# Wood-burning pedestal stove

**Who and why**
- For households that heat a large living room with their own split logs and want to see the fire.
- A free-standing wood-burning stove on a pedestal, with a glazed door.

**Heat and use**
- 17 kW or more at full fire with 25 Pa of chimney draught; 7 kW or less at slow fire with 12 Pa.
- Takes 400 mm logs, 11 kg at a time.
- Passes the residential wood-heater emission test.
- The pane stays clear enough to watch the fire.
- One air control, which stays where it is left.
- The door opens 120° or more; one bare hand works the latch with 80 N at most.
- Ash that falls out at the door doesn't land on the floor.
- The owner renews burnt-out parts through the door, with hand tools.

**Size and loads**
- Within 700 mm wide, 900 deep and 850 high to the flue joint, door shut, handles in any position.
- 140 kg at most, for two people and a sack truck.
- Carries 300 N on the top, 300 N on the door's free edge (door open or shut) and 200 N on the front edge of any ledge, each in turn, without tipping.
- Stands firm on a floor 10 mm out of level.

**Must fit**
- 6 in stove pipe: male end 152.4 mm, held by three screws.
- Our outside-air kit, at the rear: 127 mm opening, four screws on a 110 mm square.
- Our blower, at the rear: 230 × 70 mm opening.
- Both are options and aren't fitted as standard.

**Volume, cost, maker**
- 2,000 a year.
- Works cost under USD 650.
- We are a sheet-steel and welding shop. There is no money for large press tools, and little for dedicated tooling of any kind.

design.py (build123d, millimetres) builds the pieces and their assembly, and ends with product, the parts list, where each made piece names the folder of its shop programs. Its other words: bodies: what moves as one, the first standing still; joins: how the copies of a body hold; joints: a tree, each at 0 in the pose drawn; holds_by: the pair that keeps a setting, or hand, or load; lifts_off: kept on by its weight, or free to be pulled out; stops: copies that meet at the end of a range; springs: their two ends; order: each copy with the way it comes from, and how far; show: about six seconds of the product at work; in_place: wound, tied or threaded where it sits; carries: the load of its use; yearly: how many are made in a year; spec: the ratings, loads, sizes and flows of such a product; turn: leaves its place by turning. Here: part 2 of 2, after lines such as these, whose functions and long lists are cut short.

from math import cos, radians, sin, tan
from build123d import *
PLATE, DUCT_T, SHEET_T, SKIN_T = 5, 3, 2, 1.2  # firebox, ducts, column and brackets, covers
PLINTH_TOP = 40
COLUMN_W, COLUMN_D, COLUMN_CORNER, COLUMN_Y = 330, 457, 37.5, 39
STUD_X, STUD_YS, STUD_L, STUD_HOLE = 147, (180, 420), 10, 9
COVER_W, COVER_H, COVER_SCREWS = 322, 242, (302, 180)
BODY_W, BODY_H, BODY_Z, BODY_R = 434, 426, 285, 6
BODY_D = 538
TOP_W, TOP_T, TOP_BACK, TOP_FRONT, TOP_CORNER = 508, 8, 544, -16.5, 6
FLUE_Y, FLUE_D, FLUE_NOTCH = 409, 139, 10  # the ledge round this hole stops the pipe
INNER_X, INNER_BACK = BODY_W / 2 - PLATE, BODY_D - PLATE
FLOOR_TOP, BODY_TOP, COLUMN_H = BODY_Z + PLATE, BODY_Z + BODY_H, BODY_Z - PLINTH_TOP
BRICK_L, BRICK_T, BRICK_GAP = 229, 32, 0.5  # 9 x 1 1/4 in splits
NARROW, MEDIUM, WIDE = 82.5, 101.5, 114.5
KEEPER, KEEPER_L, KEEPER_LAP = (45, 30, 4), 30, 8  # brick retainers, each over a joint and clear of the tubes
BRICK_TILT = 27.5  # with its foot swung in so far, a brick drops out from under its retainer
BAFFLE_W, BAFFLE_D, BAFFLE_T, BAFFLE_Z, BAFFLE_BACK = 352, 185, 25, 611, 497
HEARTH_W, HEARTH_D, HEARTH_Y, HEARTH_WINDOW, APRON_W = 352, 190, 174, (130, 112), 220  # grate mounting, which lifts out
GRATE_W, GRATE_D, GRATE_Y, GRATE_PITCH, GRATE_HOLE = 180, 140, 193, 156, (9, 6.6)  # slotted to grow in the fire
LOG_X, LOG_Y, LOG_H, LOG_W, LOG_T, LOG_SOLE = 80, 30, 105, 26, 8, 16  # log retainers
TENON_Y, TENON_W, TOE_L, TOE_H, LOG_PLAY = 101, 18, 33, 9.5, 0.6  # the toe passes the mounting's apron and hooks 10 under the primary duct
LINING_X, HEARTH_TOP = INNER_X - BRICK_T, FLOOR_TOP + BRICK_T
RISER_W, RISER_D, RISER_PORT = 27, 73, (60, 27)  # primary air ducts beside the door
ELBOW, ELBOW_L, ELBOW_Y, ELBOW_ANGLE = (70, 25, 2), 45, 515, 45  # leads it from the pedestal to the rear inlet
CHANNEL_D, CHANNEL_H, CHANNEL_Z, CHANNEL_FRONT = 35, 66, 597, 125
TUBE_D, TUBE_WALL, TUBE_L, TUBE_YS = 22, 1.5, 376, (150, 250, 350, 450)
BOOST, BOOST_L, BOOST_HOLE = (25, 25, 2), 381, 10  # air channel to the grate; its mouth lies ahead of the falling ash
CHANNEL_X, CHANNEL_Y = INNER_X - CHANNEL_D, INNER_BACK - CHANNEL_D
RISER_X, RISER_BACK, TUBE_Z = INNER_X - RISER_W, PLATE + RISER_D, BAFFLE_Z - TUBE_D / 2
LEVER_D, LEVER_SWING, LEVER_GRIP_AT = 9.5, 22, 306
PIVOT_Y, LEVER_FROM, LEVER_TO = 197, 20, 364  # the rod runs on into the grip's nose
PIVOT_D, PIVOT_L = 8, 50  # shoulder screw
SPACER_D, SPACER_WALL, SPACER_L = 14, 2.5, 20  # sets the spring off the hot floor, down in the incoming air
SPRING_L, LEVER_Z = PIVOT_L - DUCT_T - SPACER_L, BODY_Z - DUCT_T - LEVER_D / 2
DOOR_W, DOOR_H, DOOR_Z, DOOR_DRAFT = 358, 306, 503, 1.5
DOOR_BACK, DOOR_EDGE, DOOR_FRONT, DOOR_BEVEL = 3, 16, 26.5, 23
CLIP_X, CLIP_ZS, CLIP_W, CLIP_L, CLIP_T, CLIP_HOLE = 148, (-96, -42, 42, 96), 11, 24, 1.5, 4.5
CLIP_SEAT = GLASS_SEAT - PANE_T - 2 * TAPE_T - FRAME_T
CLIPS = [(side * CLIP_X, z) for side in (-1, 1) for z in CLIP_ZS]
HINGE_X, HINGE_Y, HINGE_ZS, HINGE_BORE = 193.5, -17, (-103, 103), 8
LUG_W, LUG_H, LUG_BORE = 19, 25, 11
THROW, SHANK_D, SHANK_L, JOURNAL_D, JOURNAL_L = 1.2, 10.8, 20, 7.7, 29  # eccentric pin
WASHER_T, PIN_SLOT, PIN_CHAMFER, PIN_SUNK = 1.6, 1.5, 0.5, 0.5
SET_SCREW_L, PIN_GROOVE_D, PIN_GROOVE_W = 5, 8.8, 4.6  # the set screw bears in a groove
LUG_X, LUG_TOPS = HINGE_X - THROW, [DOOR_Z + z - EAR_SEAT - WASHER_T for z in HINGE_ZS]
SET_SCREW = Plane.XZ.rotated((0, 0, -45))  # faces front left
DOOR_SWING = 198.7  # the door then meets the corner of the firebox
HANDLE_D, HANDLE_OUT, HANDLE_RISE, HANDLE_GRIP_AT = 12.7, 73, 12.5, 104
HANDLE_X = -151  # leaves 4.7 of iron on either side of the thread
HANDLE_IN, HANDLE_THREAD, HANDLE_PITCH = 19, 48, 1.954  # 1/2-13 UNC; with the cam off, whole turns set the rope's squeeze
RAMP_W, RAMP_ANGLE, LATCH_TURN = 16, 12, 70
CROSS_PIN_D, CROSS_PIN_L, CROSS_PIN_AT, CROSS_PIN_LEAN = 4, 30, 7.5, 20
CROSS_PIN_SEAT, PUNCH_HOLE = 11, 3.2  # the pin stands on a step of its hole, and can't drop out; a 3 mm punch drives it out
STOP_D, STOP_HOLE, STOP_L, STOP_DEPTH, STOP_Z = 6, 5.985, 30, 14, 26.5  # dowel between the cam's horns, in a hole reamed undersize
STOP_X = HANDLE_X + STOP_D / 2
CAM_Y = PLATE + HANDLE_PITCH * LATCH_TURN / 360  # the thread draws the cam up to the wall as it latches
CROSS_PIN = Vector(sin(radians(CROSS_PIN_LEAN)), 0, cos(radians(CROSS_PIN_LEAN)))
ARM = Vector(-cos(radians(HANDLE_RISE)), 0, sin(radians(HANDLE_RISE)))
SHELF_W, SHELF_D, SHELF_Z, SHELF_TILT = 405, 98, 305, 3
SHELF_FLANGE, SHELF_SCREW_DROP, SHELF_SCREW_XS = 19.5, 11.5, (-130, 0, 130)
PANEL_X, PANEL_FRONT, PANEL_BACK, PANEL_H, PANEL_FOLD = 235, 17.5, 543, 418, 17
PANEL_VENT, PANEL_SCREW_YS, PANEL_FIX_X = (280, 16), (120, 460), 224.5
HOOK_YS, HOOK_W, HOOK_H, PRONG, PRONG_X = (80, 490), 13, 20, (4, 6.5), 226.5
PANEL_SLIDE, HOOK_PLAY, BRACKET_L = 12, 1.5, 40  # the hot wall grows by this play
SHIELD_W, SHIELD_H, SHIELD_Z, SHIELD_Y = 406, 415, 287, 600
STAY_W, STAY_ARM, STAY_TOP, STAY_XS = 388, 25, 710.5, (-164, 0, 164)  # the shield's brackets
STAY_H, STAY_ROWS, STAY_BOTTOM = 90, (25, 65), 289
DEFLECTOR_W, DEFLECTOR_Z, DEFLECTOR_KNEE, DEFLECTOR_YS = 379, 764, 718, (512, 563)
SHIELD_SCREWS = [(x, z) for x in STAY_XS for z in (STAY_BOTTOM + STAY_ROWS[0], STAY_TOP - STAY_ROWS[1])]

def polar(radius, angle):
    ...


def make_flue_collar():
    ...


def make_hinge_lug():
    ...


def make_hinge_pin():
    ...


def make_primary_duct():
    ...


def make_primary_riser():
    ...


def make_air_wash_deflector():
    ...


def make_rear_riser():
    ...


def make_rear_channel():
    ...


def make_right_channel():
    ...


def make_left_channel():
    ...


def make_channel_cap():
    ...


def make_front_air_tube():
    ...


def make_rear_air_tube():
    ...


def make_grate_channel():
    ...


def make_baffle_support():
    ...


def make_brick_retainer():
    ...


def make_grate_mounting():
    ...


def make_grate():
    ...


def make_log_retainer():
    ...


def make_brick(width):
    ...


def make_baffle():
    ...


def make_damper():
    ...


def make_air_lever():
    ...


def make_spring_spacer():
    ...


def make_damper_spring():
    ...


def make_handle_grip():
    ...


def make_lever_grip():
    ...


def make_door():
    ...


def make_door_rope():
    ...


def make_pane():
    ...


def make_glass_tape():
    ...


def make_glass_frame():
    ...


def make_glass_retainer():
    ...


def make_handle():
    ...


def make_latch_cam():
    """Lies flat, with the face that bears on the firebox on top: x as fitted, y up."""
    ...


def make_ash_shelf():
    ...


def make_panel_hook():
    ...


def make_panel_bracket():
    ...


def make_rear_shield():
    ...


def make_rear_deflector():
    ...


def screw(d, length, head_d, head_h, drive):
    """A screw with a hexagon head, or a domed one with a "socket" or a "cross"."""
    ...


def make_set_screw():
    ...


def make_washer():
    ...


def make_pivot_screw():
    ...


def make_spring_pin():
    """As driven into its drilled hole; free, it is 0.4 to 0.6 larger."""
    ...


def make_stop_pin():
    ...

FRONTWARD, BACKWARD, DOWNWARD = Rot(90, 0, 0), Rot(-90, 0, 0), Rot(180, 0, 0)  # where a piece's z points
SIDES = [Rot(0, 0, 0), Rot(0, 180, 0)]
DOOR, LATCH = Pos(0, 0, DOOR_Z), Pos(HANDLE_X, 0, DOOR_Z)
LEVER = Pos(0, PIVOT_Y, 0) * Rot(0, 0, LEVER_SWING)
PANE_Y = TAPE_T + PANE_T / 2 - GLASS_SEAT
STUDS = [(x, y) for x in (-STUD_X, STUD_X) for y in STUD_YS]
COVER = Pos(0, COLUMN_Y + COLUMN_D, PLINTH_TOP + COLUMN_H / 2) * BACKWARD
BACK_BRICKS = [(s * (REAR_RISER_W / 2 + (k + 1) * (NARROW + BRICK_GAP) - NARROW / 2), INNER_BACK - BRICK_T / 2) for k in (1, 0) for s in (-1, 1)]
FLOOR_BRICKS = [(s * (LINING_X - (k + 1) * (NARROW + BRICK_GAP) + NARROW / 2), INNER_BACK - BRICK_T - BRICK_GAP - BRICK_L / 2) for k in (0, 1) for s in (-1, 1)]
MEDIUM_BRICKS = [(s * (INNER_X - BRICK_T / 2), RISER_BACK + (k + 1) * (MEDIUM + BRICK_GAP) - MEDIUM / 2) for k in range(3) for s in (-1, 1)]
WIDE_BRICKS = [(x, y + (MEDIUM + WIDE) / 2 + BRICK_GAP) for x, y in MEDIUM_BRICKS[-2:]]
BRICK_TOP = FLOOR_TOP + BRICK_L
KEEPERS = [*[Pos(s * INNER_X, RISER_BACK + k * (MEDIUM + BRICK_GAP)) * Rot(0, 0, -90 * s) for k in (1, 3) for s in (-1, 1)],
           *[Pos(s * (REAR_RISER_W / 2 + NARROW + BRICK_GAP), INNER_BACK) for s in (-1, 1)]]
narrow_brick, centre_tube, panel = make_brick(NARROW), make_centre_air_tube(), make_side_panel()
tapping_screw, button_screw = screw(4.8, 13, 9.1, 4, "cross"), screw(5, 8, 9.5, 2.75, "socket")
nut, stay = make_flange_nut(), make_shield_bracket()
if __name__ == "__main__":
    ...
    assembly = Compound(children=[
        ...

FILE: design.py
        Pos(0, FLUE_Y, BODY_TOP + TOP_T) * make_flue_collar(),  # Flue collar-1
        Pos(0, PLATE, FLOOR_TOP) * make_primary_duct(),  # Primary duct-1
        *[Pos(0, PLATE, (FLOOR_TOP + BODY_TOP) / 2) * side * Pos(RISER_X, 0) * make_primary_riser() for side in SIDES],  # Primary riser
        Pos(0, PLATE, BODY_TOP) * make_air_wash_deflector(),  # Air wash deflector-1

        Pos(0, INNER_BACK, FLOOR_TOP) * make_rear_riser(),  # Rear riser-1
        Pos(0, INNER_BACK, CHANNEL_Z) * make_rear_channel(),  # Rear channel-1
        Pos(-INNER_X, 0, CHANNEL_Z) * make_left_channel(),  # Left channel-1
        Pos(INNER_X, 0, CHANNEL_Z) * make_right_channel(),  # Right channel-1
        *[Pos(0, CHANNEL_FRONT - DUCT_T / 2, CHANNEL_Z) * Rot(0, 0, a) * Pos(INNER_X, 0) * make_channel_cap() for a in (180, 0)],  # Channel cap
        Pos(0, TUBE_YS[0], TUBE_Z) * make_front_air_tube(),  # Front air tube-1
        *[Pos(0, y, TUBE_Z) * centre_tube for y in TUBE_YS[1:3]],  # Centre air tube
        Pos(0, TUBE_YS[3], TUBE_Z) * make_rear_air_tube(),  # Rear air tube-1
        Pos(0, CHANNEL_Y, BAFFLE_Z) * DOWNWARD * make_baffle_support(),  # Baffle support-1
        *[Pos(0, BAFFLE_BACK - k * BAFFLE_D, BAFFLE_Z) * make_baffle() for k in (0.5, 1.5)],  # Baffle board
        Pos(0, INNER_BACK - BRICK_T, FLOOR_TOP + BOOST[1] / 2) * make_grate_channel(),  # Grate channel-1
        Pos(0, HEARTH_Y, FLOOR_TOP) * make_grate_mounting(),  # Grate mounting-1
        Pos(0, GRATE_Y, HEARTH_TOP) * make_grate(),  # Grate-1
        *[Pos(s * GRATE_PITCH / 2, GRATE_Y, HEARTH_TOP + PLATE) * screw(6, 12, 10, 4, "hexagon") for s in (-1, 1)],  # Grate screw
        *[Pos(x, 0, HEARTH_TOP) * make_log_retainer() for x in (-LOG_X, LOG_X)],  # Log retainer
        *[Pos(x, y, FLOOR_TOP) * narrow_brick for x, y in BACK_BRICKS],  # Narrow firebrick
        *[Pos(x, y + BRICK_L / 2, FLOOR_TOP + BRICK_T / 2) * FRONTWARD * narrow_brick for x, y in FLOOR_BRICKS],  # Narrow firebrick
        *[Pos(x, y, FLOOR_TOP) * Rot(0, 0, 90) * make_brick(MEDIUM) for x, y in MEDIUM_BRICKS],  # Medium firebrick
        *[Pos(x, y, FLOOR_TOP) * Rot(0, 0, 90) * make_brick(WIDE) for x, y in WIDE_BRICKS],  # Wide firebrick
        *[place * Pos(0, -KEEPER[0], BRICK_TOP - KEEPER_LAP + KEEPER[1]) * Rot(0, 180, 0) * make_brick_retainer() for place in KEEPERS],  # Brick retainer
        LEVER * Pos(0, 0, BODY_Z - DUCT_T) * make_damper(),  # Damper-1
        LEVER * Pos(0, 0, LEVER_Z) * make_air_lever(),  # Air lever-1
        LEVER * Pos(0, -LEVER_GRIP_AT, LEVER_Z) * FRONTWARD * make_lever_grip(),  # Lever grip-1
        Pos(0, PIVOT_Y, BODY_Z - DUCT_T) * make_spring_spacer(),  # Spring spacer-1
        Pos(0, PIVOT_Y, BODY_Z - PIVOT_L) * make_damper_spring(),  # Damper spring-1
        Pos(0, PIVOT_Y, BODY_Z) * DOWNWARD * make_pivot_screw(),  # Pivot screw-1
        *[Pos(LUG_X, HINGE_Y, z - LUG_H) * make_hinge_lug() for z in LUG_TOPS],  # Hinge lug
        *[Pos(LUG_X, HINGE_Y, z - PIN_SUNK) * make_hinge_pin() for z in LUG_TOPS],  # Hinge pin
        *[Pos(HINGE_X, HINGE_Y, z) * make_washer() for z in LUG_TOPS],  # Hinge washer
        *[Pos(LUG_X, HINGE_Y, z - LUG_H / 2) * Location(SET_SCREW.offset(PIN_GROOVE_D / 2 + SET_SCREW_L)) * make_set_screw() for z in LUG_TOPS],  # Set screw
        DOOR * make_door(),  # Door-1
        DOOR * make_door_rope(),  # Door rope-1
        DOOR * Pos(0, PANE_Y) * make_pane(),  # Pane-1
        DOOR * Pos(0, PANE_Y) * make_glass_tape(),  # Glass tape-1
        *[DOOR * side * Pos(0, -CLIP_SEAT) * FRONTWARD * make_glass_frame() for side in SIDES],  # Glass frame
        *[DOOR * side * Pos(CLIP_X, -CLIP_SEAT, z) * BACKWARD * make_glass_retainer() for side in SIDES for z in CLIP_ZS],  # Glass retainer
        *[DOOR * Pos(x, CLIP_T - CLIP_SEAT, z) * BACKWARD * screw(4, 8, 8, 3.1, "cross") for x, z in CLIPS],  # Glass screw
        DOOR * Pos(STOP_X, -DOOR_BACK - STOP_DEPTH, STOP_Z) * BACKWARD * make_stop_pin(),  # Stop pin-1
        LATCH * make_handle(),  # Handle-1

        LATCH * Location(Plane(ARM * HANDLE_GRIP_AT - (0, HANDLE_OUT, 0), x_dir=(0, 1, 0), z_dir=ARM)) * make_handle_grip(),  # Handle grip-1
        LATCH * Pos(0, CAM_Y) * FRONTWARD * make_latch_cam(),  # Latch cam-1
        LATCH * Pos(0, CAM_Y + CROSS_PIN_AT) * Rot(0, CROSS_PIN_LEAN, 0) * Pos(0, 0, -CROSS_PIN_SEAT) * make_spring_pin(),  # Spring pin-1
        Pos(0, 0, SHELF_Z) * Rot(-SHELF_TILT, 0, 0) * make_ash_shelf(),  # Ash shelf-1
        *[Pos(x, -DUCT_T, SHELF_Z - SHELF_SCREW_DROP) * FRONTWARD * button_screw for x in SHELF_SCREW_XS],  # Button screw
        *[Pos(0, y, BODY_Z + PANEL_H - SKIN_T - HOOK_PLAY) * Rot(0, 0, a) * Pos(BODY_W / 2, 0) * FRONTWARD * make_panel_hook() for a in (0, 180) for y in HOOK_YS],  # Panel hook
        *[Pos(x, y, BODY_Z + SKIN_T) * make_panel_bracket() for x in (PANEL_FIX_X, -PANEL_FIX_X) for y in PANEL_SCREW_YS],  # Panel bracket
        *[Pos(0, 0, BODY_Z + PANEL_H / 2) * side * panel for side in SIDES],  # Side panel
        *[Pos(0, BODY_D, z) * side * stay for z, side in zip((STAY_TOP, STAY_BOTTOM), SIDES)],  # Shield bracket
        Pos(0, 0, SHIELD_Z) * make_rear_shield(),  # Rear shield-1
        Pos(0, 0, DEFLECTOR_Z) * make_rear_deflector(),  # Rear deflector-1
        *[COVER * Pos(0, 0, SKIN_T) * place * tapping_screw for place in GridLocations(*COVER_SCREWS, 2, 2)],  # Tapping screw
        *[Pos(x, y, BODY_Z) * DOWNWARD * tapping_screw for x in (-PANEL_FIX_X, PANEL_FIX_X) for y in PANEL_SCREW_YS],  # Tapping screw

        *[Pos(x, SHIELD_Y + SKIN_T, z) * BACKWARD * tapping_screw for x, z in SHIELD_SCREWS],  # Tapping screw
        *[Pos(x, SHIELD_Y + SKIN_T, STAY_TOP - STAY_ROWS[0]) * BACKWARD * tapping_screw for x in STAY_XS],  # Tapping screw
    ])


# ---------------------------------------------------------------- product
BLACK = "#333438 paint"  # metallic black stove paint
STEEL, THIN, STAINLESS = "mild steel S235", "steel DC01", "stainless steel 304"
ROD_STEEL = "structural steel S355"  # as bright-drawn bar, which yields at 450 MPa
TOP, BELOW, FRONT, BEHIND, LEFT, RIGHT = [0, 0, 1], [0, 0, -1], [0, -1, 0], [0, 1, 0], [-1, 0, 0], [1, 0, 0]


def made(material, finish, *names):
    return {name: {"folder": name.lower().replace(" ", "_"), "material": material, "finish": finish} for name in names}


def thread(d, pitch, start, end, male=False):
    return {"male": male, "d": d, "pitch": pitch, "from": list(start), "to": list(end)}


def copies(name, first, last=None):
    return [f"{name}-{k}" for k in (range(first, last + 1) if last else range(1, first + 1))]


def put(names, way, travel=600):
    return {"put": [names] if isinstance(names, str) else names, "from": way, "travel": travel}


def led(names, *path):
    return {"put": [names] if isinstance(names, str) else names, "path": [list(move) for move in path]}


def side_brick_in(name, x, y, width):
    """An upright brick comes in aslant by the door; its top goes up under the retainer, and its foot is swung to the wall."""
    s = -1 if x < 0 else 1
    slide = polar(BRICK_T - 4, BRICK_TILT)
    moves = [(-s * slide.Y, 0, -slide.X), (-s * 60, 0, 0), (0, RISER_BACK + 1 + width / 2 - y, 0),
             (0, 0, 34), (0, PLATE - RISER_D, 0), (0, 0, 50), (0, -300, 0)]
    return {**led(name, *moves), "turn": {"at": [s * INNER_X, y, BRICK_TOP], "axis": BEHIND, "angle": s * BRICK_TILT}}


def back_brick_in(name, x):
    slide = polar(BRICK_T - 4, BRICK_TILT)
    moves = (0, -slide.Y, -slide.X), (0, -60, 0), (-x, 0, 34), (0, -315, 0), (0, 0, 50), (0, -300, 0)
    return {**led(name, *moves), "turn": {"at": [x, INNER_BACK, BRICK_TOP], "axis": LEFT, "angle": BRICK_TILT}}


def joined(how, one, *others):
    return [[other, one, how] for other in others]


pieces = {
    **made(STEEL, BLACK, "Plinth", "Levelling rail", "Column", "Firebox floor", "Front shell", "Back shell", "Top plate", "Flue collar",
           "Primary duct", "Primary riser", "Air wash deflector", "Rear riser", "Rear channel", "Left channel", "Right channel",
           "Channel cap", "Inlet elbow", "Baffle support", "Brick retainer", "Grate mounting", "Log retainer", "Damper", "Hinge lug",
           "Ash shelf", "Panel hook", "Panel bracket", "Shield bracket"),
    **made(ROD_STEEL, BLACK, "Handle", "Air lever"),
    **made(THIN, BLACK, "Column cover", "Side panel", "Rear shield", "Rear deflector"),
    **made(THIN, "blackened steel", "Glass frame", "Glass retainer"),
    **made(STAINLESS, "stainless steel", "Front air tube", "Centre air tube", "Rear air tube", "Grate", "Grate channel", "Spring spacer"),
    **made(STAINLESS, "stainless steel", "Damper spring"),
    **made("spring steel", "blackened steel", "Handle grip", "Lever grip"),
    **made("free-cutting steel 11SMnPb30", "blackened steel", "Hinge pin"),
    **made(STEEL, "blackened steel", "Latch cam"),
    **made("cast iron", BLACK, "Door"),
    "Narrow firebrick": {"bought": "firebrick 229 x 82.5 x 32", "material": "fireclay ceramic", "finish": "#d2b98c ceramic", "grams": 1200},
    "Medium firebrick": {"bought": "firebrick 229 x 101.5 x 32", "material": "fireclay ceramic", "finish": "#d2b98c ceramic", "grams": 1480},
    "Wide firebrick": {"bought": "firebrick 229 x 114.5 x 32", "material": "fireclay ceramic", "finish": "#d2b98c ceramic", "grams": 1670},
    "Baffle board": {"bought": "vermiculite board 352 x 185 x 25", "material": "vermiculite", "finish": "#c4a877 ceramic", "grams": 1100},
    "Pane": {"bought": "ceramic glass 275 x 244.5 x 4, 760 C", "material": "glass", "finish": "clear", "grams": 690},
    "Glass tape": {"bought": "woven glass-fibre gasket tape 19 x 3", "material": "glass-fibre fabric", "finish": "black fabric", "grams": 35},
    "Door rope": {"bought": "glass-fibre stove rope gasket 16", "material": "glass-fibre fabric", "finish": "black fabric", "grams": 110},
    "Levelling bolt": {"bought": "ISO4017 M6x25"},
    "Grate screw": {"bought": "ISO4017 M6x12", "material": STAINLESS, "finish": "stainless steel"},
    "Button screw": {"bought": "ISO7380 M5x8", "material": STAINLESS, "finish": "stainless steel"},
    "Glass screw": {"bought": "ISO7045 M4x8", "finish": "blackened steel"},
    "Tapping screw": {"bought": "TAPPING 4.8x13", "finish": "blackened steel"},
    "Set screw": {"bought": "ISO4026 M4x5", "finish": "blackened steel"},
    "Hinge washer": {"bought": "ISO7089 M8", "finish": "blackened steel"},
    "Stop pin": {"bought": "hardened dowel pin 6 m6 x 30, steel, ISO 8734", "material": "hardened steel, 60 HRC", "finish": "ground steel", "grams": 6.7},
    "Spring pin": {"bought": "slotted spring pin ISO 8752 4 x 30, heavy duty, stainless", "material": "stainless spring steel 301", "finish": "stainless steel", "grams": 1.8},
    "Flange nut": {"bought": "serrated flange nut M6, stainless, DIN 6923", "material": STAINLESS, "finish": "stainless steel", "grams": 3.8,
                   "threads": [thread(6, 1, (0, 0, 0), (0, 0, 6))]},
    "Weld stud": {"bought": "weld stud M6 x 10, ISO 13918 PT, steel 4.8, copper plated", "material": STEEL, "finish": "copper plated steel", "grams": 1.9,
                  "threads": [thread(6, 1, (0, 0, 2), (0, 0, STUD_L), True)]},
    "Pivot screw": {"bought": "shoulder screw 8 x 50, M6, ISO 7379, 12.9", "material": "alloy steel 12.9", "finish": "blackened steel", "grams": 27,
                    "threads": [thread(6, 1, (0, 0, -2.6), (0, 0, -11), True)]},
}
pieces["Handle"]["threads"] = [thread(HANDLE_D, HANDLE_PITCH, (0, HANDLE_IN, 0), (0, HANDLE_IN - HANDLE_THREAD, 0), True)]
pieces["Door"]["threads"] = [thread(HANDLE_D, HANDLE_PITCH, (HANDLE_X, -DOOR_BACK, 0), (HANDLE_X, -DOOR_FRONT, 0))]
LEVER_WAY = list(polar(1, LEVER_SWING - 90))

product = {
    "name": "Wood-burning pedestal stove",
    "yearly": 2000,
    "pieces": pieces,
    "bodies": {
        "stove": ["Plinth-1"],
        "door": ["Door-1", "Door rope-1", "Pane-1", "Glass tape-1", "Stop pin-1",
                 *copies("Glass frame", 2), *copies("Glass retainer", 8), *copies("Glass screw", 8)],
        "handle": ["Handle-1", "Handle grip-1", "Latch cam-1", "Spring pin-1"],
        "air control": ["Damper-1", "Air lever-1", "Lever grip-1", "Spring spacer-1"],
    },
    "joins": [  # MIG welds, airtight round the firebox, and stud welds; no beads are drawn
        *joined("weld", "Plinth-1", "Column-1", *copies("Levelling rail", 2)),
        *joined("weld", "Firebox floor-1", "Front shell-1", "Back shell-1", "Primary duct-1", "Rear riser-1", "Inlet elbow-1",
                *copies("Primary riser", 2), *copies("Weld stud", 4)),
        *joined("weld", "Front shell-1", "Back shell-1", "Top plate-1", "Primary duct-1", "Left channel-1", "Right channel-1",
                *copies("Primary riser", 2), *copies("Channel cap", 2), *copies("Brick retainer", 2), *copies("Hinge lug", 2),
                "Panel hook-1", "Panel hook-3", "Panel bracket-1", "Panel bracket-3"),
        *joined("weld", "Back shell-1", "Top plate-1", "Rear riser-1", "Rear channel-1", "Left channel-1", "Right channel-1",
                *copies("Brick retainer", 3, 6), *copies("Shield bracket", 2), "Panel hook-2", "Panel hook-4", "Panel bracket-2", "Panel bracket-4"),
        *[[riser, end, "weld"] for riser in copies("Primary riser", 2) for end in ("Primary duct-1", "Air wash deflector-1", "Top plate-1")],
        *joined("weld", "Rear channel-1", "Rear riser-1", "Left channel-1", "Right channel-1"),
        ["Channel cap-1", "Left channel-1", "weld"],
        ["Channel cap-2", "Right channel-1", "weld"],
        ["Air wash deflector-1", "Top plate-1", "weld"],
        ["Flue collar-1", "Top plate-1", "weld"],
        ["Baffle support-1", "Rear channel-1", "weld"],
        ["Air lever-1", "Damper-1", "weld"],
        *joined("rests", "Firebox floor-1", "Grate channel-1", "Grate mounting-1",
                *copies("Narrow firebrick", 8), *copies("Medium firebrick", 6), *copies("Wide firebrick", 2)),
        *[["Baffle board-1", under, "rests"] for under in ("Baffle support-1", "Rear air tube-1", "Centre air tube-2")],
        *[["Baffle board-2", under, "rests"] for under in ("Centre air tube-1", "Front air tube-1")],
        ["Door rope-1", "Door-1", "glue"],  # high-temperature silicone; the rope is a cut length with its ends tucked, drawn endless
        ["Stop pin-1", "Door-1", "press"],
        *joined("press", "Spring pin-1", "Handle-1", "Latch cam-1"),
        ["Handle grip-1", "Handle-1", "press"],  # the grips are twisted on, and their necks spring open on the rods
        ["Lever grip-1", "Air lever-1", "press"],
    ],
    "joints": [
        {"name": "door", "type": "hinge", "on": "stove", "moves": "door", "at": [HINGE_X, HINGE_Y, DOOR_Z], "axis": TOP,
         "range": [0, DOOR_SWING], "lifts_off": True},
        {"name": "latch", "type": "screw", "on": "door", "moves": "handle", "at": [HANDLE_X, 0, DOOR_Z], "axis": FRONT,
         "pitch": HANDLE_PITCH, "range": [0, LATCH_TURN], "holds_by": "posed"},  # let go, the lifted handle falls toward latched
        {"name": "air", "type": "hinge", "on": "stove", "moves": "air control", "at": [0, PIVOT_Y, BODY_Z], "axis": TOP,
         "range": [-2 * LEVER_SWING, 0], "holds_by": ["Damper-1", "Firebox floor-1"]},
    ],
    "stops": [
        {"joint": "door", "at": DOOR_SWING, "between": ["Door-1", "Front shell-1"]},
        *[{"joint": "latch", "at": at, "between": ["Latch cam-1", "Stop pin-1"]} for at in (0, LATCH_TURN)],
        *[{"joint": "air", "at": at, "between": ["Air lever-1", "Column-1"]} for at in (0, -2 * LEVER_SWING)],
    ],
    "springs": [{"copy": "Damper spring-1", "from": ["stove", [0, PIVOT_Y, BODY_Z - PIVOT_L]], "to": ["air control", [0, PIVOT_Y, BODY_Z - DUCT_T - SPACER_L]]}],
    "order": [
        {"put": ["Plinth-1"]},
        put(copies("Levelling rail", 2), BELOW, 60),
        put("Column-1", TOP, 60),
        put(copies("Levelling bolt", 4), BELOW, 60),
        {"group": "firebox", "steps": [
            {"put": ["Firebox floor-1"]},
            put([*copies("Weld stud", 4), "Inlet elbow-1"], BELOW, 60),
            put("Back shell-1", BEHIND),
            put("Front shell-1", FRONT),
            put(copies("Primary riser", 2), TOP),
            put(["Primary duct-1", "Rear riser-1"], TOP),
            put(copies("Brick retainer", 6), TOP),
            # Tubes and baffle boards really go in by the door, after welding and painting: a tube is led in over the
            # left bricks into the right channel, raised, slid into the left one and twisted on its key
            {"group": "secondary air", "steps": [
                {"put": ["Left channel-1"]},
                put("Channel cap-1", FRONT, 20),
                *[{**put(tube, RIGHT, 40), "turn": {"at": [0, y, TUBE_Z], "axis": RIGHT, "angle": 33}}
                  for tube, y in zip(["Front air tube-1", *copies("Centre air tube", 2), "Rear air tube-1"], TUBE_YS)],
                put("Rear channel-1", RIGHT, 20),
                {"group": "right channel", "steps": [{"put": ["Right channel-1"]}, put("Channel cap-2", FRONT, 20)]},
                put("@right channel", RIGHT, 60),
            ]},
            put("@secondary air", TOP),
            led("Baffle support-1", (0, -10, 0), (0, 0, 200)),
            put("Baffle board-1", TOP),  # each board really goes in by the door, before the two tubes under it
            put("Baffle board-2", TOP),
            {"group": "top", "steps": [{"put": ["Top plate-1"]}, put("Air wash deflector-1", BELOW, 40)]},
            put("@top", TOP, 120),
            put("Flue collar-1", TOP, 80),
            put(copies("Hinge lug", 2), FRONT, 80),
            put([*copies("Panel hook", 2), *copies("Panel bracket", 2)], RIGHT, 80),
            put([*copies("Panel hook", 3, 4), *copies("Panel bracket", 3, 4)], LEFT, 80),
            put(copies("Shield bracket", 2), BEHIND, 100),
            {"group": "air control", "steps": [{"put": ["Damper-1"]}, put("Air lever-1", BELOW, 40)]},
            put("@air control", BELOW, 60),
            put("Spring spacer-1", BELOW, 60),
            put("Damper spring-1", BELOW, 60),
            put("Pivot screw-1", BELOW, 80),
            led("Flange nut-5", (0, 0, 150), (0, -300, 0)),
        ]},
        put("@firebox", TOP, 100),
        *[led(f"Flange nut-{k}", (0, 0, -120), (-x, 0, 0), (0, 500, 0)) for k, (x, y) in enumerate(STUDS, 1)],
        put("Column cover-1", BEHIND, 200),
        *[back_brick_in(f"Narrow firebrick-{k}", x) for k, (x, y) in enumerate(BACK_BRICKS, 1)],
        *[side_brick_in(f"Medium firebrick-{k}", x, y, MEDIUM) for k, (x, y) in enumerate(MEDIUM_BRICKS, 1)],
        *[side_brick_in(f"Wide firebrick-{k}", x, y, WIDE) for k, (x, y) in enumerate(WIDE_BRICKS, 1)],
        led("Grate channel-1", (0, 0, 100), (0, -650, 0)),
        *[led(f"Narrow firebrick-{k}", (0, 0, 100), (-x, 0, 0), (0, -650, 0)) for k, (x, y) in enumerate(FLOOR_BRICKS, 5)],
        {**led("Grate mounting-1", (13, 0, 81), (0, -400, 0)), "turn": {"at": [-HEARTH_W / 2, HEARTH_Y, HEARTH_TOP], "axis": FRONT, "angle": 31}},
        led(copies("Log retainer", 2), (0, TOE_L, 0), (0, 0, 100), (0, -300, 0)),
        led("Grate-1", (0, 0, 130), (0, -400, 0)),
        led(copies("Grate screw", 2), (0, 0, 130), (0, -400, 0)),
        {"group": "glazed door", "steps": [
            {"put": ["Door-1"]},
            put("Stop pin-1", BEHIND, 40),
            {"group": "taped pane", "steps": [{"put": ["Pane-1"]}, {"put": ["Glass tape-1"], "in_place": "wound"}]},  # folded round the edge
            put("@taped pane", BEHIND, 60),
            *[put(frame, BEHIND, 60) for frame in copies("Glass frame", 2)],
            put(copies("Glass retainer", 8), BEHIND, 60),
            put(copies("Glass screw", 8), BEHIND, 60),
            put("Door rope-1", BEHIND, 60),
            put("Handle-1", FRONT, 80),  # screwed in
            put("Latch cam-1", BEHIND, 40),
            led("Spring pin-1", CROSS_PIN * 40, (0, 40, 0)),
            put("Handle grip-1", list(ARM), 110),
        ]},
        led(copies("Hinge pin", 2), (0, 0, 40), (100, 0, 0)),
        put(copies("Set screw", 2), list(SET_SCREW.z_dir), 100),
        led(copies("Hinge washer", 2), (0, 0, 40), (100, 0, 0)),
        {**led("@glazed door", (0, 0, JOURNAL_L), (0, -120, 0)), "turn": {"at": [HINGE_X, HINGE_Y, DOOR_Z], "axis": TOP, "angle": 90}},
        put("Ash shelf-1", FRONT, 200),
        put(copies("Button screw", 3), FRONT, 200),
        put("Lever grip-1", LEVER_WAY, 80),
        *[led(f"Side panel-{k}", (0, -PANEL_SLIDE, 0), (x, 0, 0)) for k, x in ((1, 80), (2, -80))],
        put("Rear shield-1", BEHIND, 100),
        put("Rear deflector-1", BEHIND, 150),
        put([*copies("Tapping screw", 4), *copies("Tapping screw", 9, 17)], BEHIND, 200),
        put(copies("Tapping screw", 5, 8), BELOW, 60),
    ],
    "carries": [{"on": ["Grate-1"], "newtons": 110}, {"on": ["Top plate-1"], "newtons": 300}],  # a load of logs; stove pipe and a kettle
    "spec": {
        "grams": 125000,
        "hot": {"Top plate-1": 350, "Grate-1": 700, "Front air tube-1": 700},
        "loads": [{"joint": "latch", "newtons": 150}, {"joint": "air", "newtons": 100},  # a hand against the stops
                  {"on": "Door-1", "newtons": 300, "way": BELOW, "at": [-DOOR_W / 2, -DOOR_EDGE, DOOR_Z]},  # leaning on the door and the shelf
                  {"on": "Ash shelf-1", "newtons": 200, "way": BELOW, "at": [0, -SHELF_D, SHELF_Z]}],
        # primary and secondary air, drawn from the pedestal by the chimney; low fire leaves the idle hole open
        "flows": [{"of": "air", "in": [0, COLUMN_Y + COLUMN_D - 10, PLINTH_TOP + COLUMN_H / 2], "out": [0, FLUE_Y, BODY_TOP], "open": {"air": -2 * LEVER_SWING}, "bore": 10},
                  {"of": "air", "in": [0, ELBOW_Y - 25, BODY_Z - 25], "out": [0, FLUE_Y, BODY_TOP]}],
    },
    "show": [
        {"move": {"air": -2 * LEVER_SWING}, "seconds": 0.8},
        {"move": {"door": 115}, "seconds": 1.6},
        {"move": {"door": 0}, "seconds": 1.6},
        {"move": {"latch": LATCH_TURN}, "seconds": 1.2},
        {"move": {"air": 0}, "seconds": 0.8},
    ],
}
